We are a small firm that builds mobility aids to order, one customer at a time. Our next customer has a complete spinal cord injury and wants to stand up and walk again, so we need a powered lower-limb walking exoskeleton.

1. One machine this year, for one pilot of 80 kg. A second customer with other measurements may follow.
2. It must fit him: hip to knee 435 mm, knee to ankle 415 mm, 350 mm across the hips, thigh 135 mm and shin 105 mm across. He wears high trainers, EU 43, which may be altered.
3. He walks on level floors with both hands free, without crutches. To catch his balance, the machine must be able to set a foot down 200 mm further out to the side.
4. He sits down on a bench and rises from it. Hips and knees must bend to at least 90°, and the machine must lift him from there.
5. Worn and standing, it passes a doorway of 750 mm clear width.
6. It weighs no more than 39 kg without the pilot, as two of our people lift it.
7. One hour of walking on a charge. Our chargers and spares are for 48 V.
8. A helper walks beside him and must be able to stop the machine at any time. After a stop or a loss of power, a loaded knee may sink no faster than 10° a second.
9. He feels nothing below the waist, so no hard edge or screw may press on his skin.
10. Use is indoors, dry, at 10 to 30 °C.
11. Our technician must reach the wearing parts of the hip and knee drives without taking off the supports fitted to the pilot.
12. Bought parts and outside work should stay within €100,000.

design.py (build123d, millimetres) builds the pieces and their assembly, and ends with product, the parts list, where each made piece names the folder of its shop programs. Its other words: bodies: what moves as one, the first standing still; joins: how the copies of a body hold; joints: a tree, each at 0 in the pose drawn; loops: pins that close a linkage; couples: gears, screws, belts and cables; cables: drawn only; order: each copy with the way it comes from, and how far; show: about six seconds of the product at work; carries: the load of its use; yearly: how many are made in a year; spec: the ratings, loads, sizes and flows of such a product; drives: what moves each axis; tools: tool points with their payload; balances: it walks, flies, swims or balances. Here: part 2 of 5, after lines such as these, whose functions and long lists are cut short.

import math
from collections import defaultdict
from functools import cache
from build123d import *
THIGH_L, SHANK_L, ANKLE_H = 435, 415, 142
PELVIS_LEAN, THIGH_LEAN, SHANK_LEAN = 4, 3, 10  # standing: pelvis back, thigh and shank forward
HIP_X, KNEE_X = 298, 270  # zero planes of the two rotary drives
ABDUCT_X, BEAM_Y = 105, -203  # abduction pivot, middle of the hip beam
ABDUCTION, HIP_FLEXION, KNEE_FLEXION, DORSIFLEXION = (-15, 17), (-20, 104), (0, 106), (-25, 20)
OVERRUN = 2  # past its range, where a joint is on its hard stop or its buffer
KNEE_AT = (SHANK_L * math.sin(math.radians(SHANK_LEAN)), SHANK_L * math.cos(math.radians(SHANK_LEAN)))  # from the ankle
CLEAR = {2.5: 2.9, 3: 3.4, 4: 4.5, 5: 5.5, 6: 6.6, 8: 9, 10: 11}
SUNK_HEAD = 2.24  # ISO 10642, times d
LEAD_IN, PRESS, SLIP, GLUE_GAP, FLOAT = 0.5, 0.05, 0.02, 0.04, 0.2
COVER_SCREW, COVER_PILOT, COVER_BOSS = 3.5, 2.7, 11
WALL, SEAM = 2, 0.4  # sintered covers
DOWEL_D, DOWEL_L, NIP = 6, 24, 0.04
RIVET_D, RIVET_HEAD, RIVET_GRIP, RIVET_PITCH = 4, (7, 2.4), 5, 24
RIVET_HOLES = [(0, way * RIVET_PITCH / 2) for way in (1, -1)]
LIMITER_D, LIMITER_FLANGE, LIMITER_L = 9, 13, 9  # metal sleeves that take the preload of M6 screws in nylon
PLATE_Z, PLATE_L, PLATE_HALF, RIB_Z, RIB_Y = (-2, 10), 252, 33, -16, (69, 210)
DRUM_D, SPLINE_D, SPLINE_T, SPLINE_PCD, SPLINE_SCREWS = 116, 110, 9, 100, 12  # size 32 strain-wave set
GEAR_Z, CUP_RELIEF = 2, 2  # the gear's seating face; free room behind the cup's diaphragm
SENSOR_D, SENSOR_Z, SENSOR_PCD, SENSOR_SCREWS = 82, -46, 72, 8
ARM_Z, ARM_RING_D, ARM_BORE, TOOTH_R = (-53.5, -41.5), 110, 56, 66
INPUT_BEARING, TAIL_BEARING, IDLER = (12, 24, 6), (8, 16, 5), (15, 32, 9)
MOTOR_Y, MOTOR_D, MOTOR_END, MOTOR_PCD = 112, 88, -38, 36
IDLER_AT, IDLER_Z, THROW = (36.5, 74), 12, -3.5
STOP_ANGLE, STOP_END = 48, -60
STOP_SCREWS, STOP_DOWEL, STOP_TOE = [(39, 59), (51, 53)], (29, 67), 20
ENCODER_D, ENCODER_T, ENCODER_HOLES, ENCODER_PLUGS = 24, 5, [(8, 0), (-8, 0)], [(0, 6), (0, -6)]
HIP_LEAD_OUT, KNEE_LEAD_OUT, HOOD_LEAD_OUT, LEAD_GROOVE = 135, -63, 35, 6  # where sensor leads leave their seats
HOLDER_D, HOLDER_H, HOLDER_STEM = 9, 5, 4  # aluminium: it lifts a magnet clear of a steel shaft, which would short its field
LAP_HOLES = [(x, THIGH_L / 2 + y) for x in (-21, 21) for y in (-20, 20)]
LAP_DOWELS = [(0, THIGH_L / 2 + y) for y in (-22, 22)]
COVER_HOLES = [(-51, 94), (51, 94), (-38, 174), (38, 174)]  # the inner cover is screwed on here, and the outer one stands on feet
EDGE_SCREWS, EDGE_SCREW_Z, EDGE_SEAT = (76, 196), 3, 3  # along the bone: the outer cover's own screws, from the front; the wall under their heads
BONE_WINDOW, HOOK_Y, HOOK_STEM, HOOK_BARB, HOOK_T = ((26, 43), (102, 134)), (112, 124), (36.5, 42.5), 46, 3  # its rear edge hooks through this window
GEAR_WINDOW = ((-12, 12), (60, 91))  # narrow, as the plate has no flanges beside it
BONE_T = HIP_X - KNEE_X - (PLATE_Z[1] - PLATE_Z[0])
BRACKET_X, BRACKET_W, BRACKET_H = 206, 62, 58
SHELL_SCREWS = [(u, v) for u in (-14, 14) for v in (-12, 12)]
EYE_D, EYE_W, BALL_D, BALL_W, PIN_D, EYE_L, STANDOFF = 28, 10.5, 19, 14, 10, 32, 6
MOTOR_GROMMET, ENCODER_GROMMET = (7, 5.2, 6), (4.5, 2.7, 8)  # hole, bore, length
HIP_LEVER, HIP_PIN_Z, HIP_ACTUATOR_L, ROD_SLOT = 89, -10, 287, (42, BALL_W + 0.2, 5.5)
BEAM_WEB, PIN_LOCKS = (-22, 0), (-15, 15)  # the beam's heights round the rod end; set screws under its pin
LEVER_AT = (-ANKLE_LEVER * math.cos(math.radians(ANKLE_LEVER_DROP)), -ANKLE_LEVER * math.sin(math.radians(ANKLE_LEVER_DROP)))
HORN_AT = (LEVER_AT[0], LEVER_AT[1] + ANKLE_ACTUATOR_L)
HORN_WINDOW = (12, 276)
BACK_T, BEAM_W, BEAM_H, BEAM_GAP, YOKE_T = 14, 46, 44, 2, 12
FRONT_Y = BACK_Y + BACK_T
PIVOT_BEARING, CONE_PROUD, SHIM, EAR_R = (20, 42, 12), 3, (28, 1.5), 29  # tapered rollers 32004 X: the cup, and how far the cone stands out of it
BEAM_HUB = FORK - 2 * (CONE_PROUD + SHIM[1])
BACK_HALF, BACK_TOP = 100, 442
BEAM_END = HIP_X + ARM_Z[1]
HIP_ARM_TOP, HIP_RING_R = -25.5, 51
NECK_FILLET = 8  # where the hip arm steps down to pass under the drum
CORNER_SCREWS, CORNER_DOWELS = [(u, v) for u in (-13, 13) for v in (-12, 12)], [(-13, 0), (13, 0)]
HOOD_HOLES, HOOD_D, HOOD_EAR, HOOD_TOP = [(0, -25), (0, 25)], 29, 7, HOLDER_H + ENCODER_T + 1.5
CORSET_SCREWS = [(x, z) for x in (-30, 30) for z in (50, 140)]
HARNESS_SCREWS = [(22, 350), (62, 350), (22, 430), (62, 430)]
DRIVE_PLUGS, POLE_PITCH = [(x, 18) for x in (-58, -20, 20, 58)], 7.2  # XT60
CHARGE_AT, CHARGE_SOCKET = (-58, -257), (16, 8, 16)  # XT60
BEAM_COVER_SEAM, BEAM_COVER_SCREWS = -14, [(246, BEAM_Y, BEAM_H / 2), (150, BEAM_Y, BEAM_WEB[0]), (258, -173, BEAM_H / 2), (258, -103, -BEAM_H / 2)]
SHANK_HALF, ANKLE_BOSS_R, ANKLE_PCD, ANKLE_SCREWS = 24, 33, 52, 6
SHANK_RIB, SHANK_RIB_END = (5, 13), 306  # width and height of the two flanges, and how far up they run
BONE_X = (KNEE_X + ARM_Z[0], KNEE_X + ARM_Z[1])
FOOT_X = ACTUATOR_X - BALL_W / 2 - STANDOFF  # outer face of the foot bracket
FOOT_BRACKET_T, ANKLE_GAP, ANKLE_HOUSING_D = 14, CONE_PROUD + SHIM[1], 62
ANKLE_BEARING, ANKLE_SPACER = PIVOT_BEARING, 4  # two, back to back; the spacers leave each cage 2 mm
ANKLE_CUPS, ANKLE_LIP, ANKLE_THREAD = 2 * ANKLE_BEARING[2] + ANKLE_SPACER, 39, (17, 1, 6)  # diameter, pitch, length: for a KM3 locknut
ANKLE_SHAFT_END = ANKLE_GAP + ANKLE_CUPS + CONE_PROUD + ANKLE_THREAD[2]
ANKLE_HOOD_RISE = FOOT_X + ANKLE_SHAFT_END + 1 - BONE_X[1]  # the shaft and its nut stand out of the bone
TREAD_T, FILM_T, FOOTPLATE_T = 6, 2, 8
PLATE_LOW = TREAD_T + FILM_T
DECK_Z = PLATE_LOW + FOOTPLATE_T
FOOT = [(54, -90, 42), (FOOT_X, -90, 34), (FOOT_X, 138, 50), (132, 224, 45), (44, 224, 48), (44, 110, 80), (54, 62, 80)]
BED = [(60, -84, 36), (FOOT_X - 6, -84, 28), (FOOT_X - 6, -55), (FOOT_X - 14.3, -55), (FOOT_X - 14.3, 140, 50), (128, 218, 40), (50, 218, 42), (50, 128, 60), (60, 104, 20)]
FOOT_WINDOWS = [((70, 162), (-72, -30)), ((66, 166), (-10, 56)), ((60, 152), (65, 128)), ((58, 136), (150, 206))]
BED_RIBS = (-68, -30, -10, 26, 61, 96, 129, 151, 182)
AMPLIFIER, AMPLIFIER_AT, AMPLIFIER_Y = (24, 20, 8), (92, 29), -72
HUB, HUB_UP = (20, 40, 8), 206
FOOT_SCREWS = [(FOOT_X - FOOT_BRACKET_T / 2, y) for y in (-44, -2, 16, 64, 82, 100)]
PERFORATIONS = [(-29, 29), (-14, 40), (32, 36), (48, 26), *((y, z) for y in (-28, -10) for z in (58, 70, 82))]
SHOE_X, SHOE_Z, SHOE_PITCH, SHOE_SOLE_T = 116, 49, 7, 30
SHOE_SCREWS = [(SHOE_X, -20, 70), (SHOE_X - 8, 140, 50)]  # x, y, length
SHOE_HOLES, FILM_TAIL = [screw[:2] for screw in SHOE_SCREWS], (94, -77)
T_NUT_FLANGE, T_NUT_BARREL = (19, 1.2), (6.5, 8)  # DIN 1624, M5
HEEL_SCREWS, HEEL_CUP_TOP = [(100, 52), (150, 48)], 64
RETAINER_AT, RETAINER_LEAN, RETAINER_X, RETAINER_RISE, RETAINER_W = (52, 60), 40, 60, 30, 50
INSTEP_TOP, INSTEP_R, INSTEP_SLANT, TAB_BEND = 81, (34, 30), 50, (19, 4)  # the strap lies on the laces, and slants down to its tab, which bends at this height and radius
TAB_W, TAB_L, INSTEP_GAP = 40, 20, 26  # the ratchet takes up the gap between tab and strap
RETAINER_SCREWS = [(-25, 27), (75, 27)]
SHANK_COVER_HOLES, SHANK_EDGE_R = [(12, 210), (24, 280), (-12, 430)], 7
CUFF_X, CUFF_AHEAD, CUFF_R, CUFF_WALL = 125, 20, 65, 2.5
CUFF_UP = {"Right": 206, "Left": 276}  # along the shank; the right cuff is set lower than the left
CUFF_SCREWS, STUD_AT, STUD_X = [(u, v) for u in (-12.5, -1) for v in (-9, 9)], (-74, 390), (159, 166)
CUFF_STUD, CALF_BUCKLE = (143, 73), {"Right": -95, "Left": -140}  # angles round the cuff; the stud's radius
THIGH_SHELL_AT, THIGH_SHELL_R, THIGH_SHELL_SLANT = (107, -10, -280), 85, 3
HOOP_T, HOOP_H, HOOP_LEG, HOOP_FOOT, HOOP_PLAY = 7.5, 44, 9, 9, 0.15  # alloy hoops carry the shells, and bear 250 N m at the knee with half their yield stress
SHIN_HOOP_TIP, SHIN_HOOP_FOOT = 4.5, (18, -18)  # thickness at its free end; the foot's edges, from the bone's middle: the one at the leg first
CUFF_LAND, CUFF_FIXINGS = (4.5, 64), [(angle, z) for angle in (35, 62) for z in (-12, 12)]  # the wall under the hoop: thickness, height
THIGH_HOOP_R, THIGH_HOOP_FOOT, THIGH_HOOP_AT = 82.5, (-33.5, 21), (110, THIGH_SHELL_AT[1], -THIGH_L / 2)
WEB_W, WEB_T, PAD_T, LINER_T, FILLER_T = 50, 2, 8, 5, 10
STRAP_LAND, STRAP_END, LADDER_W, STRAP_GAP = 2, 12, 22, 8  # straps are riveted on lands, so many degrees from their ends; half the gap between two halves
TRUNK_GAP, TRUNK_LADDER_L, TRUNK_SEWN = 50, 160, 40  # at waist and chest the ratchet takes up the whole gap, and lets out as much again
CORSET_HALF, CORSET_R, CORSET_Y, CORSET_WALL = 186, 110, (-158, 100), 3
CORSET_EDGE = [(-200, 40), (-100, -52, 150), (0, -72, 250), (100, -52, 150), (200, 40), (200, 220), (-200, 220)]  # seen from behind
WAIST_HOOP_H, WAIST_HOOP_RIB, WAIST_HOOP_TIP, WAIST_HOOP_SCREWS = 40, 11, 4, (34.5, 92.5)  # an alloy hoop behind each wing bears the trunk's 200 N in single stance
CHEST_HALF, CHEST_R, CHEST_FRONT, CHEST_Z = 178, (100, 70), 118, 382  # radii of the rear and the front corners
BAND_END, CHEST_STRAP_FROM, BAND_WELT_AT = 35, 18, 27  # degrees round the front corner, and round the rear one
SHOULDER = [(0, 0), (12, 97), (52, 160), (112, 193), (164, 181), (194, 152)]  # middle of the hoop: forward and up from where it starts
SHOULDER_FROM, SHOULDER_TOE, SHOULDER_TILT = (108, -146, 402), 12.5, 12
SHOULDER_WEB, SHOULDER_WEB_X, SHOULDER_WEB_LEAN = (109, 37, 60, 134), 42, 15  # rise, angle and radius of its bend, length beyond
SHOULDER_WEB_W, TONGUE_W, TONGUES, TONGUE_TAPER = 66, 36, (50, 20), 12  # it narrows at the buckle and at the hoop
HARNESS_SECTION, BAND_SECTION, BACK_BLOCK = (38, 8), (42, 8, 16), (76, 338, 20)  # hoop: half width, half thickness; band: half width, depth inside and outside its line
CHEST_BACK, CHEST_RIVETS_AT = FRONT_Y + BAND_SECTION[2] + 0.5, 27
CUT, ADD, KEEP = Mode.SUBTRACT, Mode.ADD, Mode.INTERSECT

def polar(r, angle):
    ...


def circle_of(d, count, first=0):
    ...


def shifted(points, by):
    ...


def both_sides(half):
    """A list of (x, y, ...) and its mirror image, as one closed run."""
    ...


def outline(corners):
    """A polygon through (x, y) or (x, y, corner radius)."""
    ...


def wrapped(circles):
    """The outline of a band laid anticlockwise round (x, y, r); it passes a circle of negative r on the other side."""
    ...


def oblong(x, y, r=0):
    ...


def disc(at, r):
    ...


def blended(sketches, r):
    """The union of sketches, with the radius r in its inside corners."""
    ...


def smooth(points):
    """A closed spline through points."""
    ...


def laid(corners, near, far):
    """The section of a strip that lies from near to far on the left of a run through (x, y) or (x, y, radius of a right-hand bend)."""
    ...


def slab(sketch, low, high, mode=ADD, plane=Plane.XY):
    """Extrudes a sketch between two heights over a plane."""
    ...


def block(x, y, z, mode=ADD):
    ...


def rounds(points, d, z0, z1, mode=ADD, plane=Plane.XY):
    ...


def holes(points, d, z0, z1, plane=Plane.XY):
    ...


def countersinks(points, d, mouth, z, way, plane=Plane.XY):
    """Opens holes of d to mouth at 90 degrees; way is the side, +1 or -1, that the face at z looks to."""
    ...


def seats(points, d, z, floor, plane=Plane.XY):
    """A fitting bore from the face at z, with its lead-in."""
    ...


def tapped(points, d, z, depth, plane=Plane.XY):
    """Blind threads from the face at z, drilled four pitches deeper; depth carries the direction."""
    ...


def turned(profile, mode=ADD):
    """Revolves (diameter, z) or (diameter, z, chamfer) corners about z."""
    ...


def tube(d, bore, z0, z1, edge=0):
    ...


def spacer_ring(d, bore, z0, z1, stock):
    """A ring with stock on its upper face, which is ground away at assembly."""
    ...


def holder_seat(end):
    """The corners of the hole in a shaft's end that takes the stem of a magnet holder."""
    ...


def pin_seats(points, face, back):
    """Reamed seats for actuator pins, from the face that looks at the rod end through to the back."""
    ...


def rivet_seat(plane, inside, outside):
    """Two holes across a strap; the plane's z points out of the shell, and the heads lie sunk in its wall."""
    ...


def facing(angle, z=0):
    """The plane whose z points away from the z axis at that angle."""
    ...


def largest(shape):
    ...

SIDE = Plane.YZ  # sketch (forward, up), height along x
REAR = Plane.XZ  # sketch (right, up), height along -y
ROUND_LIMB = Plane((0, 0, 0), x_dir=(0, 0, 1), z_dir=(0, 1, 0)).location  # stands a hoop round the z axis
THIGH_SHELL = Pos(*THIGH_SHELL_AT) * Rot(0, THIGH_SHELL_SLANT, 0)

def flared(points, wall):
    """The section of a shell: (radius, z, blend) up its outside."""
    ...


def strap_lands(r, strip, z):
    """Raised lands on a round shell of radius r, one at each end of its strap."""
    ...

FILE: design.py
@cache
def make_right_thigh_shell():
    """The hoop lies in a tunnel in its wall, so that the thigh presses the shell onto it."""
    r, (x, y, z), bore = THIGH_SHELL_R, THIGH_HOOP_AT, THIGH_PAD[0]
    section = [(r + 2, -152), (r, -112, 150), (r, 70, 200), (r + 6, 160)]
    half = HOOP_H / 2 + HOOP_PLAY
    with BuildPart() as wall:
        revolve(Plane.XZ * flared(section, CUFF_WALL), Axis.Z)
        revolve(Plane.XZ.rotated((0, 0, -168)) * (oblong((bore, r - 1), (38, 76)) - oblong((bore + WALL, r - CUFF_WALL), (40, 74))), Axis.Z, 80)  # a hollow rib goes on from the tunnel
        slab(outline([(-100, -110), (-36, -107, 40), (6, -146, 20), (54, -146, 22), (54, 170), (-100, 170)]), -100, 100, KEEP, SIDE)
        slab(outline([(-110, 76), (-60, 80, 150), (24, 97, 120), (84, 154, 10), (110, 154), (110, 180), (-110, 180)]), -100, 100, CUT, REAR)
        slab(outline([(2, 175), (62, 100), (62, 175)]), 0, 100, CUT, SIDE)
        strap_lands(r, THIGH_STRAP, THIGH_STRAP_Z)
    with BuildPart() as within:
        revolve(Plane.XZ * flared([(p[0] - 1, *p[1:]) for p in section], 16), Axis.Z)
    with BuildPart() as shell:
        block((x - 1, 220), (-120, y), (z - half - CUFF_WALL, z + half + CUFF_WALL))
        add(THIGH_SHELL * within.part, mode=KEEP)
        holes([(x, y)], 2 * (bore - 0.1), z - HOOP_H, z + HOOP_H)
        add(THIGH_SHELL * wall.part)
        add(Pos(x, y, z) * curved_strip(THIGH_HOOP_R - HOOP_T - HOOP_PLAY, HOOP_T + 2 * HOOP_PLAY, 2 * half, -89, 0), mode=CUT)
        block((160, 220), (THIGH_HOOP_FOOT[0] - 5, 60), (z - half, z + half), CUT)  # the hoop is turned in through this slot
        holes(shifted(SHELL_SCREWS, (0, z)), 8, 0, 50, SIDE)  # for the driver
    return largest(shell.part)


@cache
def make_right_shin_cuff():
    """The shin presses it into its hoop; four screws hold it there."""
    r, (land, high) = CUFF_R, CUFF_LAND
    with BuildPart() as cuff:
        revolve(Plane.XZ.rotated((0, 0, -80)) * flared([(r - 12, -140), (r, -44, 120), (r, 44, 100), (r + 2, 96)], CUFF_WALL), Axis.Z, 300)
        slab(outline([(-52, -30, 8), (4, -112, 40), (75, -112), (75, 88), (24, 84, 50), (-52, 33, 10)]), -100, 110, KEEP, SIDE)
        block((-100, 0), (-60, -10), (-130, 100), CUT)
        slab(outline([(-90, -50), (10, -120), (80, -120), (80, 100), (-5, 100), (-90, 56)]), -100, 100, KEEP, REAR)
        add(curved_strip(r - land, land - 1, high, SHIN_PAD[3] - 1, SHIN_PAD[4] + 1))
        for angle, z in CUFF_FIXINGS:
            holes([(0, z)], CLEAR[4], r - 10, r + 1, facing(angle))
            countersinks([(0, z)], CLEAR[4], SUNK_HEAD * 4 + 1, r - land - 0.3, -1, facing(angle))
        strap_lands(r, CALF_STRAP, 0)
        stud = facing(CUFF_STUD[0])
        rounds([(0, 0)], 18, r - 2, CUFF_STUD[1], plane=stud)
        holes([(0, 0)], CLEAR[5], r - 10, r + 20, stud)
        holes([(0, 0)], 10.5, r - 10, CUFF_STUD[1] - 7, stud)
    return largest(cuff.part)


def waist(half, rear, front, r):
    return oblong((-half, half), (rear, front), r)


@cache
def make_corset():
    rear, front = CORSET_Y
    with BuildPart() as corset:
        slab(waist(CORSET_HALF, rear, front, CORSET_R), -70, 210)
        for x, z in CORSET_SCREWS[:2]:  # it stands on two bars, and the hoops pass between them
            slab(oblong((-44, 44), (z - 11, z + 11), 10), -rear - 1, -FRONT_Y, plane=REAR)
        slab(waist(CORSET_HALF - CORSET_WALL, rear + CORSET_WALL, front - CORSET_WALL, CORSET_R - CORSET_WALL), -70, 210, CUT)
        slab(outline([(-170, -70), (-130, -70), (-60, 58, 60), (-8, 62, 12), (-8, 136, 12), (-34, 136, 20), (-72, 200, 24), (-170, 200)]), -200, 200, KEEP, SIDE)
        slab(outline(CORSET_EDGE), -100, 180, KEEP, REAR)
        holes(CORSET_SCREWS, CLEAR[6], 140, 170, REAR)
        countersinks(CORSET_SCREWS, CLEAR[6], SUNK_HEAD * 6, -rear - CORSET_WALL, -1, REAR)
        holes(WAIST_HOOP_HOLES, 9, 140, 170, REAR)  # for the heads of the hoops' screws
        holes(shifted(RIVET_HOLES, (BELT_RIVETS_Y, BELT_STRAP_Z)), RIVET_HEAD[0] + 1, -200, 200, SIDE)
    return corset.part


@cache
def make_waist_hoop():
    """A deep rib round the back of a wing, with a tall root on the backplate and a tall tip that takes the belt."""
    rear, tip, half = CORSET_Y[0], CORSET_HALF + WAIST_HOOP_TIP, WAIST_HOOP_H / 2
    root, end = WAIST_HOOP_SCREWS[0] - 8, BELT_RIVETS_Y + 8
    with BuildPart() as band:
        slab(outline([(root, FRONT_Y), (118, FRONT_Y, 50), (tip + 3, -120, 84), (tip + 3, -54, 10), (tip, -45, 10), (tip, end), (root, end)]), -half, half)
        slab(waist(CORSET_HALF, *CORSET_Y, CORSET_R), -half, half, CUT)
        slab(outline([(0, rear), (WAIST_HOOP_SCREWS[1] + 8, rear, 10), (120, rear + 16), (0, rear + 16)]), -half, half, CUT)  # a flat for the outer screw
        for span in ((WAIST_HOOP_RIB / 2, half), (-half, -WAIST_HOOP_RIB / 2)):
            block((116, 200), (-170, BELT_STRAP_FROM), span, CUT)
            block((0, 54), (-170, -150), span, CUT)
        holes([(x, 0) for x in WAIST_HOOP_SCREWS], CLEAR[4], 150, 170, REAR)
        holes(shifted(RIVET_HOLES, (BELT_RIVETS_Y, 0)), RIVET_D + 0.2, CORSET_HALF, tip, SIDE)
    return band.part


SHOULDER_AT = Pos(*SHOULDER_FROM) * Rot(0, 0, SHOULDER_TOE) * Rot(0, SHOULDER_TILT, 0)
SHOULDER_LINE = Edge.make_spline([SIDE.from_local_coords(p) for p in SHOULDER], [Vector(0, 0.03, 1), Vector(0, 0.62, -0.78)])
STRAP_SCREW = Plane(SHOULDER_AT * Plane(SHOULDER_LINE @ 0.09 + (20, 0, 0), x_dir=(1, 0, 0), z_dir=Vector(1, 0, 0).cross(SHOULDER_LINE % 0.09)).offset(HARNESS_SECTION[1] + 2).location)


def shoulder_hoop(wall):
    middle = SHOULDER_LINE.trim(0.06 * wall, 1 - 0.04 * wall)
    with BuildPart() as hoop:
        sweep(Plane(middle @ 0, x_dir=(1, 0, 0), z_dir=middle % 0) * harness_section(wall), middle)
        if not wall:  # the clasp on the shoulder, and the strap that runs up to it
            run = middle.trim(0.08, 0.73)
            sweep(Plane(run @ 0, x_dir=(1, 0, 0), z_dir=run % 0) * oblong((-2, 22), (-HARNESS_SECTION[1] - 1.5, -5), 1), run)
            slab(oblong((-26, 30), (-12, 12), 4), 2, 17, plane=Plane(middle @ 0.73, x_dir=(1, 0, 0), z_dir=Vector(1, 0, 0).cross(middle % 0.73)))
        else:  # the powder runs out here
            add([Solid.make_cylinder(5, 12, Plane(middle @ k, z_dir=(middle % k).cross(Vector(1, 0, 0)))) for k in (0.07, 0.9)])
    return SHOULDER_AT * hoop.part


def harness_section(wall):
    with BuildSketch() as section:
        Ellipse(*(half - wall for half in HARNESS_SECTION))
    return section.sketch


def band_section(wall):
    """Flat toward the ribs, where it is padded, and domed outside."""
    half, inside, outside = BAND_SECTION
    with BuildSketch() as section:
        with Locations((0, 4 - inside)):
            Ellipse(half - wall, inside + outside - 4 - wall)
        add(oblong((-50, 50), (wall - inside, 50)), mode=KEEP)
    return section.sketch


def chest_band(wall, start, end):
    rear, front = CHEST_R
    with BuildLine(Plane.XY.offset(CHEST_Z)) as path:
        FilletPolyline((start, CHEST_BACK), (CHEST_HALF, CHEST_BACK), (CHEST_HALF, CHEST_FRONT - front), radius=rear)
        CenterArc((CHEST_HALF - front, CHEST_FRONT - front), front, 0, end)
    with BuildPart() as band:
        sweep(Plane((start, CHEST_BACK, CHEST_Z), x_dir=(0, 0, 1), z_dir=(1, 0, 0)) * band_section(wall), path.wire())
    return band.part


CHEST_RIVETS = Plane(Pos(CHEST_HALF - CHEST_R[1], CHEST_FRONT - CHEST_R[1], CHEST_Z) * facing(CHEST_RIVETS_AT).location).offset(CHEST_R[1])
SHOULDER_STRAP = Pos(SHOULDER_WEB_X, CHEST_FRONT - 1.5 * WEB_T, CHEST_Z - WEB_W / 2) * Rot(0, SHOULDER_WEB_LEAN, 0)  # sewn inside the chest strap, clear of the ladder


@cache
def make_right_harness():
    """One half: back block, band under the arm and hoop over the shoulder; foam lines it and webbing closes the front."""
    half, low, thick = BACK_BLOCK
    with BuildPart() as harness:
        slab(outline([(SEAM, low), (half, low, 12), (half, BACK_TOP, 12), (SEAM, BACK_TOP)]), -FRONT_Y - thick, -FRONT_Y, plane=REAR)
        slab(oblong((8, 54), (364, 416), 8), 3 - FRONT_Y - thick, -FRONT_Y, CUT, REAR)
        add(chest_band(0, 60, BAND_END))
        add(shoulder_hoop(0))
        corner = Pos(CHEST_HALF - CHEST_R[0], CHEST_BACK + CHEST_R[0], CHEST_Z) * Rot(0, 0, BAND_WELT_AT)
        slab(band_section(-1), -1.5, 1.5, plane=Plane(corner * Plane((0, -CHEST_R[0], 0), x_dir=(0, 0, 1), z_dir=(1, 0, 0)).location))  # the welt where the band leaves the back
        block((0, half), (FRONT_Y + thick, FRONT_Y + thick + 20), (low, BACK_TOP), CUT)
        add(chest_band(WALL, half + 1.5, CHEST_STRAP_FROM - 3), mode=CUT)
        add(shoulder_hoop(WALL), mode=CUT)
        add([Pos(0, 0, CHEST_Z) * chest_half(), SHOULDER_STRAP * make_shoulder_strap()], mode=CUT)
        rounds([(0, 0)], 9, -16, 0, plane=STRAP_SCREW)  # the screw at the foot of the shoulder's strap
        holes([(0, 0)], COVER_PILOT, -13.5, 0, STRAP_SCREW)
        rivet_seat(CHEST_RIVETS, -RIVET_GRIP, RIVET_GRIP)
        holes(RIVET_HOLES, RIVET_HEAD[0] + 1, RIVET_GRIP, 20, CHEST_RIVETS)
        holes([(y, CHEST_Z) for y in (-30, 30)], 12, CHEST_HALF - 12, CHEST_HALF, SIDE)  # the powder runs out here
        block((-10, 200), (-200, FRONT_Y), (300, 640), CUT)
        holes(HARNESS_SCREWS, LIMITER_D + 0.2, 130, 170, REAR)
        holes(HARNESS_SCREWS, LIMITER_FLANGE + 1, 125, -FRONT_Y - LIMITER_L, REAR)
    return largest(harness.part)


# ======== Webbing and padding, cut flat and laid round the shells

def curved_strip(r, thick, width, start, end):
    with BuildPart() as strip:
        revolve(Plane.XZ.rotated((0, 0, start)) * oblong((r, r + thick), (-width / 2, width / 2)), Axis.Z, end - start)
    return strip.part


# Every strap is two halves, each riveted to its shell. One carries a ratchet buckle, the other the toothed ladder that goes into it.
CALF_STRAP, THIGH_STRAP = (CUFF_R + STRAP_LAND, WEB_T, WEB_W, -205, -30), (THIGH_SHELL_R + STRAP_LAND, WEB_T, WEB_W, 14, 166)  # radius, thickness, width, from, to
THIGH_STRAP_Z, THIGH_BUCKLE, LADDER_L = -30, 72, (28, 50)  # the ladder's length to each side of the gap
SHIN_PAD = (CUFF_R - CUFF_LAND[0] - PAD_T, PAD_T, CUFF_LAND[1], 5, 155)
THIGH_PAD, THIGH_PAD_Z = (THIGH_SHELL_R - CUFF_WALL - FILLER_T, FILLER_T, 138, -175, -5), -33  # level with the hoop's tunnel
THIGH_LINER, THIGH_LINER_Z = (THIGH_PAD[0] - LINER_T, LINER_T, 184, -172, 20), -10  # over pad and tunnel
LINER_NOTCH = (-10, 56)  # angle and height at which it begins: it leaves the shell's four screws open, and is cut in both edges to serve both legs
FLAP_T, FLAP_RISE, FLAP_ENDS = 3, 10, (-90, 30)  # thickness, height above the liner, angles
BELT_STRAP_Z, BELT_STRAP_FROM, BELT_RIVETS_Y, BELT_RIVETS_X = 104, -42, -30, CORSET_HALF + WAIST_HOOP_TIP + WEB_T + 1
BELT_FRONT, BELT_GRIP = CORSET_Y[1] + WAIST_HOOP_TIP + WEB_T, BELT_RIVETS_X - CORSET_HALF
WAIST_HOOP_HOLES = both_sides([(x, BELT_STRAP_Z) for x in WAIST_HOOP_SCREWS])
TRUNK_FASTENING = (TRUNK_GAP / 2 + TRUNK_SEWN - TRUNK_LADDER_L / 2, -TRUNK_GAP / 2 - 10)  # the middles of ladder and buckle
CORSET_PAD = ((20, 190, 60), (66, 132, -14))  # heights and angle of its back, heights and end of its wings
CHEST_PAD = (66, 50)  # width; where it begins on the rear corner, in degrees


def half_strap(strip):
    r, thick, width, start, end = strip
    return r, thick, width, start, (start + end) / 2 - math.degrees(STRAP_GAP / r)


def punched(strap, plane):
    with BuildPart() as half:
        add(strap)
        holes(RIVET_HOLES, RIVET_D + 0.2, -4, 4, plane)
    return half.part


def round_strap(strip):
    return punched(curved_strip(*half_strap(strip)), facing(strip[3] + STRAP_END).offset(strip[0]))


@cache
def make_right_calf_strap():
    return round_strap(CALF_STRAP)


@cache
def make_thigh_strap():
    return round_strap(THIGH_STRAP)


def round_ladder(strip):
    r = strip[0] + WEB_T
    return curved_strip(r, WEB_T, LADDER_W, -math.degrees(LADDER_L[0] / r), math.degrees(LADDER_L[1] / r))


@cache
def make_calf_ladder():
    return round_ladder(CALF_STRAP)


@cache
def make_thigh_ladder():
    return round_ladder(THIGH_STRAP)


@cache
def make_ladder():
    """Its teeth are left off"""
    with BuildPart() as ladder:
        block((-TRUNK_LADDER_L / 2, TRUNK_LADDER_L / 2), (-LADDER_W / 2, LADDER_W / 2), (0, WEB_T))
    return ladder.part


@cache
def make_shin_pad():
    return curved_strip(*SHIN_PAD)


@cache
def make_thigh_pad():
    return curved_strip(*THIGH_PAD)


@cache
def make_thigh_liner():
    (r, thick, width, start, end), (angle, height) = THIGH_LINER, LINER_NOTCH
    with BuildPart() as liner:
        add(curved_strip(r, thick, width, start, angle))
        add(curved_strip(r, thick, 2 * height, angle, end))
    return liner.part


@cache
def make_right_thigh_flap():
    """It goes on from the liner over the rim of the hoop's tunnel, and hangs down over the shell's four screws."""
    r, top, (angle, height), (start, end) = THIGH_LINER[0], THIGH_LINER[2] / 2, LINER_NOTCH, FLAP_ENDS
    with BuildPart() as flap:
        add(Pos(0, 0, top + FLAP_RISE / 2) * curved_strip(r, FLAP_T, FLAP_RISE, start, angle))
        add(Pos(0, 0, (height + top + FLAP_RISE) / 2) * curved_strip(r, FLAP_T, top + FLAP_RISE - height, angle, end))
    return flap.part


@cache
def make_corset_pad():
    (low, high, angle), (wing_low, wing_high, end) = CORSET_PAD
    r, x, y = CORSET_R - CORSET_WALL, CORSET_HALF - CORSET_R, CORSET_Y[0] + CORSET_R
    within = lambda t: waist(CORSET_HALF - t, CORSET_Y[0] + t, CORSET_Y[1] - t, CORSET_R - t)
    with BuildPart() as skirt:  # on down the back, and round the shell's lower edge
        slab(within(0.5), -90, low)
        slab(within(CORSET_WALL + PAD_T), -90, low, CUT)
        slab(Pos(0, -PAD_T) * outline(CORSET_EDGE), 60, 180, KEEP, REAR)
        block((-168, 168), (-170, -60), (-90, low), KEEP)
        add(make_corset(), mode=CUT)
    with BuildPart() as pad:
        block((0, x), (y - r, y - r + PAD_T), (low, high))
        add(Pos(x, y, (low + high) / 2) * curved_strip(r - PAD_T, PAD_T, high - low, -90, angle - 90))
        add(Pos(x, y, (wing_low + wing_high) / 2) * curved_strip(r - PAD_T, PAD_T, wing_high - wing_low, angle - 90, 0))
        block((x + r - PAD_T, x + r), (y, end), (wing_low, wing_high))
        mirror(about=Plane.YZ)
        add(skirt.part)
    return pad.part


@cache
def make_back_pad():
    half, low, thick = BACK_BLOCK
    with BuildPart() as pad:
        slab(oblong((-half, half), (low, BACK_TOP), 12), 0, PAD_T)
    return pad.part


@cache
def make_chest_pad():
    (width, start), r, y = CHEST_PAD, CHEST_R[0] - BAND_SECTION[1], CHEST_BACK + CHEST_R[0]
    x = CHEST_HALF - CHEST_R[0]
    with BuildPart() as pad:
        add(Pos(x, y, 0) * curved_strip(r - PAD_T, PAD_T, width, start - 90, 0))
        block((x + r - PAD_T, x + r), (y, CHEST_FRONT - CHEST_R[1]), (-width / 2, width / 2))
    return pad.part


@cache
def make_waist_belt():
    r, x, y, across = CORSET_R + WAIST_HOOP_TIP, CORSET_HALF - CORSET_R, CORSET_Y[1] - CORSET_R, (-WEB_W / 2, WEB_W / 2)
    with BuildPart() as belt:
        block((x + r, x + r + WEB_T), (BELT_STRAP_FROM, y), across)
        add(Pos(x, y, 0) * curved_strip(r, WEB_T, WEB_W, 0, 90))
        block((TRUNK_GAP / 2, x), (y + r, y + r + WEB_T), across)
    return punched(belt.part, Plane(Pos(x + r, BELT_RIVETS_Y, 0) * SIDE.location))


@cache
def make_buckle():
    """A ratchet buckle for webbing up to 50 wide; z stands off the strap, and the ladder passes under its pawl."""
    with BuildPart() as buckle:
        slab(oblong((-8, 8), (-29, 29), 4), 0, 6)
        slab(outline([(-7, 5), (7, 5), (16, 15, 1.5), (12, 18, 1.5), (-7, 10, 2)]), -12, 12, plane=REAR)
        for y in (-22, 22):
            block((-5, 5), (y - 2, y + 2), (4, 6), CUT)
        block((-8, 8), (-LADDER_W / 2 - 0.5, LADDER_W / 2 + 0.5), (0, WEB_T), CUT)
    return buckle.part


@cache
def chest_half():
    r, half = CHEST_R[1] - WEB_T / 2, CHEST_HALF - CHEST_R[1]
    with BuildPart() as strap:
        block((TRUNK_GAP / 2, half), (CHEST_FRONT - WEB_T / 2, CHEST_FRONT + WEB_T / 2), (-WEB_W / 2, WEB_W / 2))
        add(Pos(half, CHEST_FRONT - CHEST_R[1], 0) * curved_strip(r, WEB_T, WEB_W, CHEST_STRAP_FROM, 90))
    return strap.part


@cache
def make_chest_strap():
    return punched(chest_half(), Plane(Pos(0, 0, -CHEST_Z) * CHEST_RIVETS.location))


@cache
def make_shoulder_strap():
    rise, angle, r, length = SHOULDER_WEB
    end = Vector(0, rise) + polar(length, 90 + angle)
    outer = [(WEB_T, 0), (WEB_T, rise + WEB_T * math.tan(math.radians(angle / 2)), r + WEB_T), tuple(end + polar(WEB_T, angle))[:2]]
    with BuildPart() as strap:
        slab(outline([*outer, (end.X, end.Y), (0, rise, r), (0, 0)]), -SHOULDER_WEB_W / 2, SHOULDER_WEB_W / 2, plane=SIDE)
        for at, heading, tongue in zip((Vector(), end), (90, 270 + angle), TONGUES):
            face = Plane((0, at.X, at.Y), x_dir=(1, 0, 0), z_dir=(0, *polar(1, heading + 90)))
            corners = [(TONGUE_W / 2, -1), (TONGUE_W / 2, tongue), (SHOULDER_WEB_W / 2, tongue + TONGUE_TAPER), (SHOULDER_WEB_W, -1)]
            for way in (1, -1):
                slab(outline([(way * x, y) for x, y in corners]), -2 * WEB_T, 2 * WEB_T, CUT, face)
    return strap.part


def hoop(rim, bore, reach, middle, foot, screws):
    """A quarter ring on a leg and a foot: x runs along the limb, y out to the bone, z forward. rim: the disc that its outside lies on; middle: the bone's z."""
    near, far = (middle + edge for edge in foot)
    way, back = math.copysign(1, foot[0]), reach - HOOP_FOOT
    heel = near - way * HOOP_LEG
    arm = oblong((bore - 5, reach), sorted((heel, near)))
    sole = oblong((back, reach), sorted((far, heel)))
    with BuildPart() as band:
        slab(blended([rim & oblong((2, reach), sorted((heel, way * reach))), arm, sole], 5.3), -HOOP_H / 2, HOOP_H / 2, plane=SIDE)
        holes([(0, 0)], 2 * bore, -HOOP_H, HOOP_H, SIDE)
        holes([(v, middle + u) for u, v in screws], CLEAR[6], -reach, -back, REAR)
    return band.part


@cache
def make_thigh_hoop():
    return hoop(disc((0, 0), THIGH_HOOP_R), THIGH_HOOP_R - HOOP_T, BRACKET_X - THIGH_HOOP_AT[0], -THIGH_HOOP_AT[1], THIGH_HOOP_FOOT, SHELL_SCREWS)


@cache
def make_shin_hoop():
    with BuildPart() as band:
        add(hoop(disc((HOOP_T + 0.5 - SHIN_HOOP_TIP, 0), CUFF_R + SHIN_HOOP_TIP), CUFF_R, BONE_X[0] - CUFF_X, -CUFF_AHEAD, SHIN_HOOP_FOOT, CUFF_SCREWS))
        for angle, z in CUFF_FIXINGS:
            holes([(0, z)], 4, CUFF_R - 1, CUFF_R + HOOP_T + 1, Plane(ROUND_LIMB.inverse() * facing(angle).location))
    return band.part


@cache
def make_strap_stud():
    with BuildPart() as stud:
        turned([(0, 0), (14, 0, 0.5), (14, 7), (28, 7, 1), (28, 16, 3), (0, 16)])
        tapped([(0, 0)], 5, 0, 8)
    return stud.part


# ======== Foot

SHOE = Pos(SHOE_X, 0, SHOE_Z) * Rot(-SHOE_PITCH, 0, 0)
SHOE_LAST = (-81, 210, 42, 50, 16)
UPPER = [(0, -79, 206, 40, 48, 16), (17, -80, 194, 40, 44, 15), (32, -80, 138, 39, 42, 8), (54, -79, 90, 37, 39, 3), (80, -77, 62, 35, 37, 0), (106, -72, 50, 34, 36, 0)]
LACES, ANKLE_STRAP, TONGUE_H = [(128, 35), (109, 42), (91, 52), (76, 63), (65, 75)], (80, 100), 14  # forward and up from the sole; heights
RETAINER = Pos(0, *RETAINER_AT) * Rot(-RETAINER_LEAN, 0, 0)


def last(heel, toe, heel_half, ball_half, drift):
    """The outline of a right shoe; drift takes the toes toward the other foot."""
    shape = [(0, 0), (0.75, 0.05), (1, 0.2), (1, 0.45), (1, 0.68), (0.72, 0.9), (0, 1), (-0.8, 0.92), (-1, 0.7), (-0.92, 0.45), (-1, 0.2), (-0.75, 0.05)]
    return smooth([(u * (heel_half + (ball_half - heel_half) * min(v / 0.68, 1)) - drift * v * v, heel + (toe - heel) * v) for u, v in shape])


def t_nut_seat(length):
    """The height of a T-nut's flange: the screw ends within it."""
    return PLATE_LOW + length - 0.5


def t_nut_holes():
    """The shoe is drilled through, and counterbored from inside; its loose insole, which is left out, covers the nuts"""
    for x, y, length in SHOE_SCREWS:
        holes([(x, y)], T_NUT_BARREL[0], DECK_Z, t_nut_seat(length))
        holes([(x, y)], T_NUT_FLANGE[0] + 1, t_nut_seat(length), t_nut_seat(length) + 10)


@cache
def make_right_shoe_sole():
    with BuildPart() as sole:
        slab(last(*SHOE_LAST), 0, SHOE_SOLE_T, plane=Plane(SHOE))
        t_nut_holes()
    return sole.part


@cache
def make_t_nut():
    """Its four prongs are left off"""
    (flange, thick), (barrel, length) = T_NUT_FLANGE, T_NUT_BARREL
    with BuildPart() as nut:
        turned([(5, -length), (barrel, -length), (barrel, 0), (flange, 0), (flange, thick), (5, thick)])
    return nut.part


@cache
def make_right_shoe_upper():
    top, (_, heel, toe, *halves, _) = SHOE_SOLE_T + UPPER[-1][0], UPPER[-2]
    with BuildPart() as upper:
        loft([Plane(SHOE).offset(SHOE_SOLE_T + z) * last(*size) for z, *size in UPPER])
        loft([Plane(SHOE).offset(SHOE_SOLE_T + z) * last(heel + 3 * k - 1.5, toe - 9 * k + 1.5, *(half - k + 1.5 for half in halves), 0) for k, z in enumerate(ANKLE_STRAP)])
        add([SHOE * Solid.make_cylinder(3, 30, Plane((-15 - y * y / 2400, y, SHOE_SOLE_T + z), z_dir=(1, 0, 0))) for y, z in LACES])
        add([SHOE * Solid.make_cylinder(2, 34, Plane((6 * way - 2, LACES[-1][0], SHOE_SOLE_T + LACES[-1][1]), z_dir=(0.4 * way, 1, 0.3))) for way in (1, -1)])  # the lace's ends
        loft([Plane(SHOE).offset(SHOE_SOLE_T + z + (3 if z == 0 else 1 if z > 100 else 0)) * last(heel + 6, toe - 22 + 15 * (z > 70), a - 6, b - 6, drift) for z, heel, toe, a, b, drift in UPPER], mode=CUT)
        slab(outline([(-95, top - 30), (-52, top - 24, 30), (-20, top + 4), (-95, top + 4)]), -60, 60, CUT, Plane(SHOE * SIDE.location))
        t_nut_holes()
        with BuildPart():  # the tongue
            slab(last(-70, 49, 33, 35, 0) - last(-65, 44, 28, 30, 0), top - 2, top + TONGUE_H, plane=Plane(SHOE))
            slab(oblong((-26, 26), (top - 20, top + TONGUE_H), 12), -60, -10, KEEP, Plane(SHOE * REAR.location))
    return upper.part


def foot_frame(low, high):
    slab(outline(FOOT), low, high)
    for x, y in FOOT_WINDOWS:
        slab(oblong(x, y, 12), low, high, CUT)


@cache
def make_right_pressure_sole():
    """It lies between footplate and tread, outside every screwed joint, so that it bears the whole weight of pilot and machine and nothing else"""
    with BuildPart() as film:
        foot_frame(TREAD_T, PLATE_LOW)
        holes(SHOE_HOLES, 12, TREAD_T, PLATE_LOW)
    return film.part


@cache
def make_right_tread():
    """A frame like the plate, so that the floor bears only where the film lies"""
    with BuildPart() as tread:
        foot_frame(0, TREAD_T)
        holes(SHOE_HOLES, 12, 0, TREAD_T)  # the shoe comes off without peeling the tread
    return tread.part


@cache
def make_right_footplate():
    spots = FOOT_SCREWS + SHOE_HOLES
    with BuildPart() as plate:
        foot_frame(PLATE_LOW, DECK_Z)
        holes(spots, CLEAR[5], PLATE_LOW, DECK_Z)
        countersinks(spots, CLEAR[5], SUNK_HEAD * 5, PLATE_LOW, -1)
        holes([FILM_TAIL], ENCODER_GROMMET[0], PLATE_LOW, DECK_Z)
    return plate.part


@cache
def make_right_shoe_bed():
    with BuildPart() as bed:
        slab(outline(BED), DECK_Z, 70)
        split(bisect_by=Plane(SHOE), keep=Keep.BOTTOM)
        with BuildPart(mode=CUT):  # ribbed underneath, and solid round each screw
            for k, (near, far) in enumerate(zip(BED_RIBS, BED_RIBS[1:])):
                screwed = any(near < y < far for y, z in RETAINER_SCREWS)
                edges = (66, 97, 135, 172) if k == 0 else (72 if screwed else 62, 97, 135, 174) if far < 130 else (54, 97, 122, 146)
                for left, right in zip(edges, edges[1:]):
                    if not any(left < x < right and near < y < far for x, y in SHOE_HOLES):
                        slab(oblong((left + 1.2, right - 1.2), (near + 1.2, far - 1.2), 3), DECK_Z, 70)
            split(bisect_by=Plane(SHOE).offset(-3), keep=Keep.BOTTOM)
        slab(oblong((AMPLIFIER_AT[0] - AMPLIFIER[0] / 2 - 0.5, 136), (AMPLIFIER_AT[1] - 10.5, AMPLIFIER_AT[1] + 10.5)), -AMPLIFIER_Y, 90, CUT, REAR)
        holes([FILM_TAIL], 8, DECK_Z, AMPLIFIER_AT[1])
        holes(SHOE_HOLES, CLEAR[5], DECK_Z, 70)
        holes(HEEL_SCREWS, COVER_PILOT, 70, 90, REAR)
        holes(RETAINER_SCREWS, COVER_PILOT, 55, 72, SIDE)
    return bed.part


def potted(w, h, t):
    with BuildPart() as module:
        slab(oblong((-w / 2, w / 2), (-h / 2, h / 2), 2), 0, t)
    return module.part


@cache
def make_sole_amplifier():
    return potted(*AMPLIFIER)


@cache
def make_charging_socket():
    with BuildPart() as plug:
        add(potted(*CHARGE_SOCKET))
        holes([(-POLE_PITCH / 2, 0), (POLE_PITCH / 2, 0)], 4.2, 0, 8)
    return plug.part


@cache
def make_sensor_hub():
    return potted(*HUB)

@cache
def make_right_heel_cup():
    with BuildPart() as cup:
        slab(outline([(57, -87, 39), (FOOT_X - 3, -87, 31), (FOOT_X - 3, 60), (57, 60)]), DECK_Z, HEEL_CUP_TOP)
        slab(outline([(60, -84, 36), (FOOT_X - 6, -84, 28), (FOOT_X - 6, 70), (60, 70)]), DECK_Z, HEEL_CUP_TOP, CUT)
        block((40, 200), (-100, -57), (0, 80), KEEP)
        slab(outline([(128, 70), (140, HEEL_CUP_TOP - 7, 6), (200, HEEL_CUP_TOP - 7), (200, 70)]), 40, 100, CUT, REAR)
        holes(HEEL_SCREWS, 4, 80, 90, REAR)
        slab(oblong((112, 138), (DECK_Z - 5, 31), 4), 80, 90, CUT, REAR)  # sole cable
    return cup.part


def retainer_spot(y, z):
    """A place on the side of the foot, in the retainer's own y and z."""
    spot = (RETAINER.inverse() * Pos(0, y, z)).position
    return spot.Y, spot.Z


def on_slant(up):
    """A place under the instep strap, so far up its slant from the tab's bend."""
    return shifted([polar(up, 180 - INSTEP_SLANT)], (FOOT_X, TAB_BEND[0]))[0]


INSTEP_CORNER = (on_slant((INSTEP_TOP - TAB_BEND[0]) / math.sin(math.radians(INSTEP_SLANT)))[0], INSTEP_TOP, INSTEP_R[1])
INSTEP_BAND = [(RETAINER_X, RETAINER_RISE), (RETAINER_X, INSTEP_TOP, INSTEP_R[0]), INSTEP_CORNER, on_slant(TAB_L + INSTEP_GAP)]
INSTEP_TAB = [on_slant(TAB_L), (FOOT_X, *TAB_BEND), (FOOT_X, -12)]
INSTEP_LADDER = [(INSTEP_CORNER[0] - 24, INSTEP_TOP), INSTEP_CORNER, on_slant(3)]
INSTEP_BUCKLE = RETAINER * Pos(on_slant(TAB_L + INSTEP_GAP + 9)[0], 0, on_slant(TAB_L + INSTEP_GAP + 9)[1]) * Rot(0, INSTEP_SLANT, 180) * Pos(0, 0, WEB_T)
RETAINER_WING = [(-RETAINER_W / 2, RETAINER_RISE), (*retainer_spot(-12, 84), 20), (*retainer_spot(-46, DECK_Z + 2), 4), (*retainer_spot(94, DECK_Z + 2), 8), (RETAINER_W / 2, RETAINER_RISE - 8), (RETAINER_W / 2, RETAINER_RISE)]
TAB_END = both_sides([(10, INSTEP_TAB[-1][1], 6), (TAB_W / 2, TAB_BEND[0] - 4)])


@cache
def make_right_retainer():
    """A wing on the inner side, and the band over the instep that carries the buckle."""
    with BuildPart() as strap:
        slab(laid(INSTEP_BAND, 0, WEB_T), -RETAINER_W / 2, RETAINER_W / 2, plane=REAR)
        slab(outline(RETAINER_WING), RETAINER_X - WEB_T, RETAINER_X, plane=SIDE)
        holes([retainer_spot(*s) for s in RETAINER_SCREWS], 4, 50, 70, SIDE)
    return strap.part


@cache
def make_retainer_tab():
    """The outer half of the instep strap, which carries the ladder; x runs across it."""
    with BuildPart() as tab:
        slab(laid(INSTEP_TAB, 0, WEB_T), -TAB_W / 2, TAB_W / 2, plane=SIDE)
        slab(outline([*TAB_END[:2], *both_sides([(TAB_W / 2, INSTEP_TOP)]), *TAB_END[2:]]), -FOOT_X - WEB_T, 0, KEEP, REAR)
        holes([(0, 0)], CLEAR[6], -FOOT_X - WEB_T, -FOOT_X, REAR)
    return tab.part


@cache
def make_instep_ladder():
    with BuildPart() as ladder:
        slab(laid(INSTEP_LADDER, WEB_T, 2 * WEB_T), -LADDER_W / 2, LADDER_W / 2, plane=SIDE)
    return ladder.part


@cache
def make_right_foot_bracket():
    """Drawn from the side, about the ankle axis; z = 0 is its outer face."""
    up = lambda points: [(p[0], p[1] - ANKLE_H, *p[2:]) for p in points]
    frame = outline(up([(-54, DECK_Z), (124, DECK_Z), (124, 28, 4), (100, 44, 30), (50, 76, 10), (30, 46, 7), (12, 84, 30), (20, ANKLE_H), (-40, ANKLE_H - 10), (-51, 86, 30)]))
    with BuildPart() as bracket:
        slab(blended([frame, wrapped([(0, 0, 24), (*LEVER_AT, 13)])], 7), -FOOT_BRACKET_T, 0)
        slab(outline(up([(-44, 35, 7), (8, 35, 7), (3, 112, 7), (-36, 112, 7), (-42, 88, 20)])), -FOOT_BRACKET_T, -FOOT_BRACKET_T / 2, CUT)
        seats([(0, 0)], ANKLE_BEARING[0], -FOOT_BRACKET_T, 0)
        pin_seats([LEVER_AT], 0, -FOOT_BRACKET_T)
        holes(up([RETAINER_AT]), 6, -FOOT_BRACKET_T, 0)
        holes(up(PERFORATIONS), 7, -FOOT_BRACKET_T, 0)
        tapped([(y, -FOOT_BRACKET_T / 2) for x, y in FOOT_SCREWS], 5, ANKLE_H - DECK_Z, -13.5, REAR)
    return bracket.part


@cache
def make_ankle_shaft():
    d, c, end, step = ANKLE_BEARING[0], LEAD_IN, ANKLE_SHAFT_END, ANKLE_SHAFT_END - ANKLE_THREAD[2] - 1.5
    with BuildPart() as shaft:
        turned([(10, -FOOT_BRACKET_T - 3), (30, -FOOT_BRACKET_T - 3, c), (30, -FOOT_BRACKET_T), (d + PRESS, -FOOT_BRACKET_T), (d + PRESS, 0), (d, 0), (d, step, c),
                (ANKLE_THREAD[0], step), (ANKLE_THREAD[0], end, 0.8), *holder_seat(end), (0, end - 8), (10, end - 8)])
    return shaft.part


ANKLE_SEAT = FOOT_X + ANKLE_GAP - BONE_X[0]  # the bearings' inner face, from the bone's


@cache
def make_ankle_housing():
    c, face = LEAD_IN, -SHANK_RIB[1]
    with BuildPart() as housing:
        turned([(ANKLE_LIP, ANKLE_SEAT - 3, c), (ANKLE_HOUSING_D, ANKLE_SEAT - 3, 1), (ANKLE_HOUSING_D, face, c), (ANKLE_BEARING[1], face, c), (ANKLE_BEARING[1], ANKLE_SEAT), (ANKLE_LIP, ANKLE_SEAT)])
        holes(circle_of(ANKLE_PCD, ANKLE_SCREWS), 5, ANKLE_SEAT - 3, face)
    return housing.part


@cache
def make_cup_spacer():
    with BuildPart() as spacer:
        tube(ANKLE_BEARING[1] - 0.1, 37, 0, ANKLE_SPACER, 0.3)
    return spacer.part


@cache
def make_cone_spacer(stock=0):
    """Ground to suit, it sets the preload with the locknut drawn tight."""
    with BuildPart() as spacer:
        spacer_ring(25, ANKLE_BEARING[0] + 0.1, 0, ANKLE_SPACER, stock)
    return spacer.part


def hood_over(rise, foot_d):
    """It holds a joint's encoder over the end of its shaft."""
    seat = rise + HOLDER_H
    with BuildPart() as hood:
        slab(wrapped([(*HOOD_HOLES[0], 4), (0, 0, foot_d / 2), (*HOOD_HOLES[1], 4), (0, 0, foot_d / 2)]), 0, HOOD_EAR)
        rounds([(0, 0)], HOOD_D, 0, rise + HOOD_TOP)
        holes([(0, 0)], ENCODER_D + 1, 0, seat + ENCODER_T)
        if rise:
            holes([(0, 0)], foot_d - 2 * WALL, 0, rise)
        for turn in (HOOD_LEAD_OUT, 180 - HOOD_LEAD_OUT):
            slab(Rot(0, 0, turn) * oblong((0, 20), (-2.5, 2.5)), seat, seat + ENCODER_T, CUT)
        holes(ENCODER_HOLES, CLEAR[2.5], 0, rise + HOOD_TOP)
        holes(HOOD_HOLES, CLEAR[3], 0, HOOD_EAR)
    return hood.part


@cache
def make_encoder_hood():
    return hood_over(0, HOOD_D)


@cache
def make_ankle_hood():
    return hood_over(ANKLE_HOOD_RISE, 33.5)


# ======== Bones

def stop_tooth(heading, way):
    """The tooth that meets the second stop block; its face lies at heading, its back trails by way."""
    return outline([polar(45, heading), (*polar(TOOTH_R, heading), 1), (*polar(TOOTH_R, heading + 9 * way), 3), polar(45, heading + 26 * way)][::way])


def output_seat(at, turn, lead_out, inner, outer):
    """Where an arm takes the torque sensor: its pilot, bore, bolt circle and a groove for its lead."""
    slab(Pos(*at) * Rot(0, 0, lead_out) * oblong((0, ARM_RING_D / 2 + 5), (-LEAD_GROOVE / 2, LEAD_GROOVE / 2)), outer + SENSOR_Z - ARM_Z[1], outer, CUT)
    seats([at], SENSOR_D, outer, outer + SENSOR_Z - ARM_Z[1])
    holes([at], ARM_BORE, inner, outer)
    holes([(at[0] + x, at[1] + y) for x, y in circle_of(SENSOR_PCD, SENSOR_SCREWS, turn)], CLEAR[5], inner, outer)


BONE_THICK = ARM_Z[1] - ARM_Z[0]


@cache
def make_right_shank_bone():
    """A channel, drawn from the side about the ankle axis; z = 0 is the inner face of its web."""
    along, (rib, inner) = Rot(0, 0, -SHANK_LEAN), (SHANK_RIB[0], -SHANK_RIB[1])
    bar = lambda end: along * oblong((-SHANK_HALF, SHANK_HALF), (0, end))
    horn = outline([(HORN_AT[0] - 14, HORN_AT[1] - 14, 13.9), (-22, HORN_AT[1] - 14, 30), (40, 215), (50, HORN_AT[1] + 21), (HORN_AT[0] - 14, HORN_AT[1] + 14, 13.9)])
    tooth = Pos(*KNEE_AT) * along * stop_tooth(-90 + 180 - STOP_ANGLE + KNEE_FLEXION[0] - OVERRUN, -1)
    boss = disc((0, 0), ANKLE_BOSS_R)
    with BuildPart() as bone:
        slab(blended([bar(SHANK_RIB_END), boss], 5.5), inner, 0)
        slab(along * oblong((rib - SHANK_HALF, SHANK_HALF - rib), (ANKLE_BOSS_R + 1, SHANK_L), 10), inner, 0, CUT)
        slab(blended([bar(SHANK_L), horn, boss, disc(KNEE_AT, ARM_RING_D / 2), tooth], 5.5), 0, BONE_THICK)
        output_seat(KNEE_AT, -THIGH_LEAN, KNEE_LEAD_OUT, 0, BONE_THICK)
        seats([(0, 0)], ANKLE_BEARING[1], inner, ANKLE_SEAT + ANKLE_CUPS)
        holes([(0, 0)], ANKLE_LIP, 0, BONE_THICK)
        holes(circle_of(ANKLE_PCD, ANKLE_SCREWS), CLEAR[5], inner, BONE_THICK)
        tapped(HOOD_HOLES, 3, BONE_THICK, -10.5)
        pin_seats([HORN_AT], 0, BONE_THICK)
        holes([tuple((along * Pos(u, up + v)).position)[:2] for up in CUFF_UP.values() for u, v in CUFF_SCREWS], 6, 0, BONE_THICK)
        holes([(y, z - ANKLE_H) for y, z in SHANK_COVER_HOLES], 4.5, 0, BONE_THICK)
        for span in ((78, 131), (149, 188), (224, 258)):
            slab(along * oblong((-15, 15), span, 12), 0, BONE_THICK, CUT)
        holes([HORN_WINDOW], 26, 0, BONE_THICK)
    return bone.part


@cache
def bone_outline():
    return wrapped([(0, 0, DRUM_D / 2), *both_sides([(*STOP_SCREWS[1], 10), (*COVER_HOLES[1], 8), (PLATE_HALF - 8, PLATE_L - 8, 8)])])


def bone_edge(y):
    """Half the thigh bone's width, so far along it."""
    return (bone_outline().face() & Edge.make_line((0, y), (DRUM_D, y))).bounding_box().max.X


@cache
def make_thigh_bone():
    """One half of the thigh: it carries a gear and its motor, and laps the other half."""
    low, top = PLATE_Z
    motor = [(x, MOTOR_Y + y) for x, y in circle_of(MOTOR_PCD, 4, 45)]
    between = [(70, -DRUM_D), (70, RIB_Y[0]), (51, RIB_Y[0], 3), (51, 83, 9), (46, 89, 5), (46, 99, 5), (50, 108, 10), (41, 160, 10), (32.5, 168, 5), (32.5, RIB_Y[1], 3), (70, RIB_Y[1]), (70, PLATE_L + 1)]
    with BuildPart() as bone:
        slab(bone_outline(), RIB_Z, top)
        slab(outline(both_sides(between)), RIB_Z, low, CUT)  # leaves a flange along each edge, beside the motor
        slab(outline(both_sides([(43, 141, 7), (31, 168, 8), (29, 182, 9)])), low, top, CUT)
        slab(disc((0, 0), 44) - disc((0, 0), 17), GEAR_Z + 2, top, CUT)
        slab(oblong((-70, 70), (-70, 22)) - disc((0, 0), 17), top - 4.5, top, CUT)
        for x, y in (GEAR_WINDOW, BONE_WINDOW, (sorted(-x for x in BONE_WINDOW[0]), BONE_WINDOW[1]), ((-11, 11), (204, 231))):
            slab(oblong(x, y, 7), low, top, CUT)
        seats([(0, 0)], SPLINE_D, low, GEAR_Z)
        seats([(0, 0)], INPUT_BEARING[1], GEAR_Z, GEAR_Z + INPUT_BEARING[2])
        holes([(0, 0), (0, MOTOR_Y)], 20, low, top)
        holes(circle_of(SPLINE_PCD, SPLINE_SCREWS, 15) + motor, CLEAR[4], low, top)
        holes(circle_of(SPLINE_PCD, SPLINE_SCREWS, 15) + motor, 8, top - 4.5, top)
        holes(both_sides(STOP_SCREWS), CLEAR[6], low, top)
        holes(both_sides(STOP_SCREWS), 10.5, top - 6.5, top)
        holes(both_sides([STOP_DOWEL]), DOWEL_D, low, top)
        holes([(IDLER_AT[0], IDLER_AT[1] + THROW)], 4, low, top)
        tapped(COVER_HOLES, 4, RIB_Z, 10)
        for y in EDGE_SCREWS:  # in both edges, as either may be the front one
            for way in (1, -1):
                tapped([(y, EDGE_SCREW_Z)], 4, way * (bone_edge(y) + 1), -way * 9, SIDE)
        holes(LAP_HOLES, CLEAR[8], low, top)
        countersinks(LAP_HOLES, CLEAR[8], SUNK_HEAD * 8, top, 1)
        holes(LAP_DOWELS, 5, low, top)
    return bone.part


@cache
def make_bone_spacer():
    with BuildPart() as spacer:
        slab(oblong((-31, 31), (-30, 30), 8), 0, BONE_T)
        slab(oblong((-24, 24), (-12, 12), 7), 0, BONE_T, CUT)
        holes([(x, y - THIGH_L / 2) for x, y in LAP_HOLES], CLEAR[8], 0, BONE_T)
        holes([(x, y - THIGH_L / 2) for x, y in LAP_DOWELS], 5, 0, BONE_T)
    return spacer.part


BRACKET_L = KNEE_X + PLATE_Z[0] - BRACKET_X


@cache
def make_thigh_bracket():
    """An I section; y runs from the shell to the bone, z along the thigh."""
    half = [(22, 0, 1), (22, 8, 1), (4.5, 8, 10.5), (5.5, BRACKET_L - 10, 10.5), (BRACKET_W / 2, BRACKET_L - 10, 1), (BRACKET_W / 2, BRACKET_L, 1)]
    with BuildPart() as bracket:
        slab(outline(both_sides(half)), -BRACKET_H / 2, BRACKET_H / 2)
        holes([(x, y - THIGH_L / 2) for x, y in LAP_HOLES], 8, -BRACKET_L, 10 - BRACKET_L, REAR)
        holes(SHELL_SCREWS, 6, -16, 0, REAR)
    return bracket.part


@cache
def make_right_hip_arm():
    """Drawn from the side, about the hip axis, in the heights of its drive."""
    inner, outer = ARM_Z
    rear, front, shoulder = BEAM_Y - BEAM_W / 2, BEAM_Y + BEAM_W / 2, DRUM_D / 2 + NECK_FILLET
    tooth = stop_tooth(180 - (360 - STOP_ANGLE - 90 - HIP_FLEXION[1] - OVERRUN), 1)
    with BuildPart() as arm:
        slab(blended([oblong((rear, 0), (-BEAM_H / 2, BEAM_H / 2), 3), disc((HIP_RING_R - ARM_RING_D / 2, 0), HIP_RING_R), tooth], 5.5), inner, outer)
        slab(oblong((rear, 0), (-BEAM_H / 2, BEAM_H / 2), 3) - disc((0, 0), shoulder), outer, HIP_ARM_TOP)
        fillet(arm.edges().filter_by(GeomType.CIRCLE).filter_by(lambda e: math.isclose(e.radius, shoulder)).sort_by(Axis.Z)[0], NECK_FILLET)
        block((rear - 1, front), (-30, 30), (inner, outer), CUT)
        output_seat((0, 0), -PELVIS_LEAN - THIGH_LEAN, HIP_LEAD_OUT, inner, outer)
        holes([(BEAM_Y + u, v) for u, v in CORNER_SCREWS], CLEAR[8], inner, HIP_ARM_TOP)
        holes(shifted(CORNER_DOWELS, (BEAM_Y, 0)), DOWEL_D, inner, HIP_ARM_TOP)
        holes([(y, 0) for y in (-154, -120, -86)], 27, inner, HIP_ARM_TOP)
        for x, y, z in BEAM_COVER_SCREWS[2:]:
            tapped([(y, x - HIP_X)], 3, -z, math.copysign(7, z), REAR)
    return arm.part


@cache
def make_hip_beam():
    """About the abduction pivot: x fore and aft, y outward."""
    half, end, (long, wide, corner) = BEAM_H / 2, BEAM_END - ABDUCT_X, ROD_SLOT
    low, web = BEAM_WEB
    side = outline([(-half, low, half - 0.1), (end, low), (end, half), (HIP_LEVER + 37, half), (HIP_LEVER + 37, web, 8.5),
                    (HIP_LEVER - 25, web, 8.5), (HIP_LEVER - 33, half, 4), (-half, half, half - 0.1)])
    with BuildPart() as beam:
        slab(side, -BEAM_W / 2, BEAM_W / 2, plane=SIDE)
        for way in (1, -1):
            holes([(0, 0)], 39, way * BEAM_HUB / 2, way * BEAM_W / 2, SIDE)  # clears the cage of the rollers
            seats([(0, 0)], PIVOT_BEARING[0], way * BEAM_HUB / 2, 0, SIDE)
        slab(oblong((-wide / 2, wide / 2), (HIP_LEVER - long / 2, HIP_LEVER + long / 2), corner), -30, 30, CUT)
        holes([(HIP_LEVER, HIP_PIN_Z)], PIN_D, -30, 30, SIDE)
        slab(oblong((22, 54), (-12.5, 13), 9), -30, 30, CUT, SIDE)
        holes([(x, HIP_LEVER) for x in PIN_LOCKS], 5, low, HIP_PIN_Z)
        tapped(CORNER_SCREWS, 8, -end, 16, REAR)
        holes(CORNER_DOWELS, DOWEL_D, -end, 11 - end, REAR)
        for x, y, z in BEAM_COVER_SCREWS[:2]:
            tapped([(0, x - ABDUCT_X)], 3, z, -math.copysign(7, z))
    return beam.part
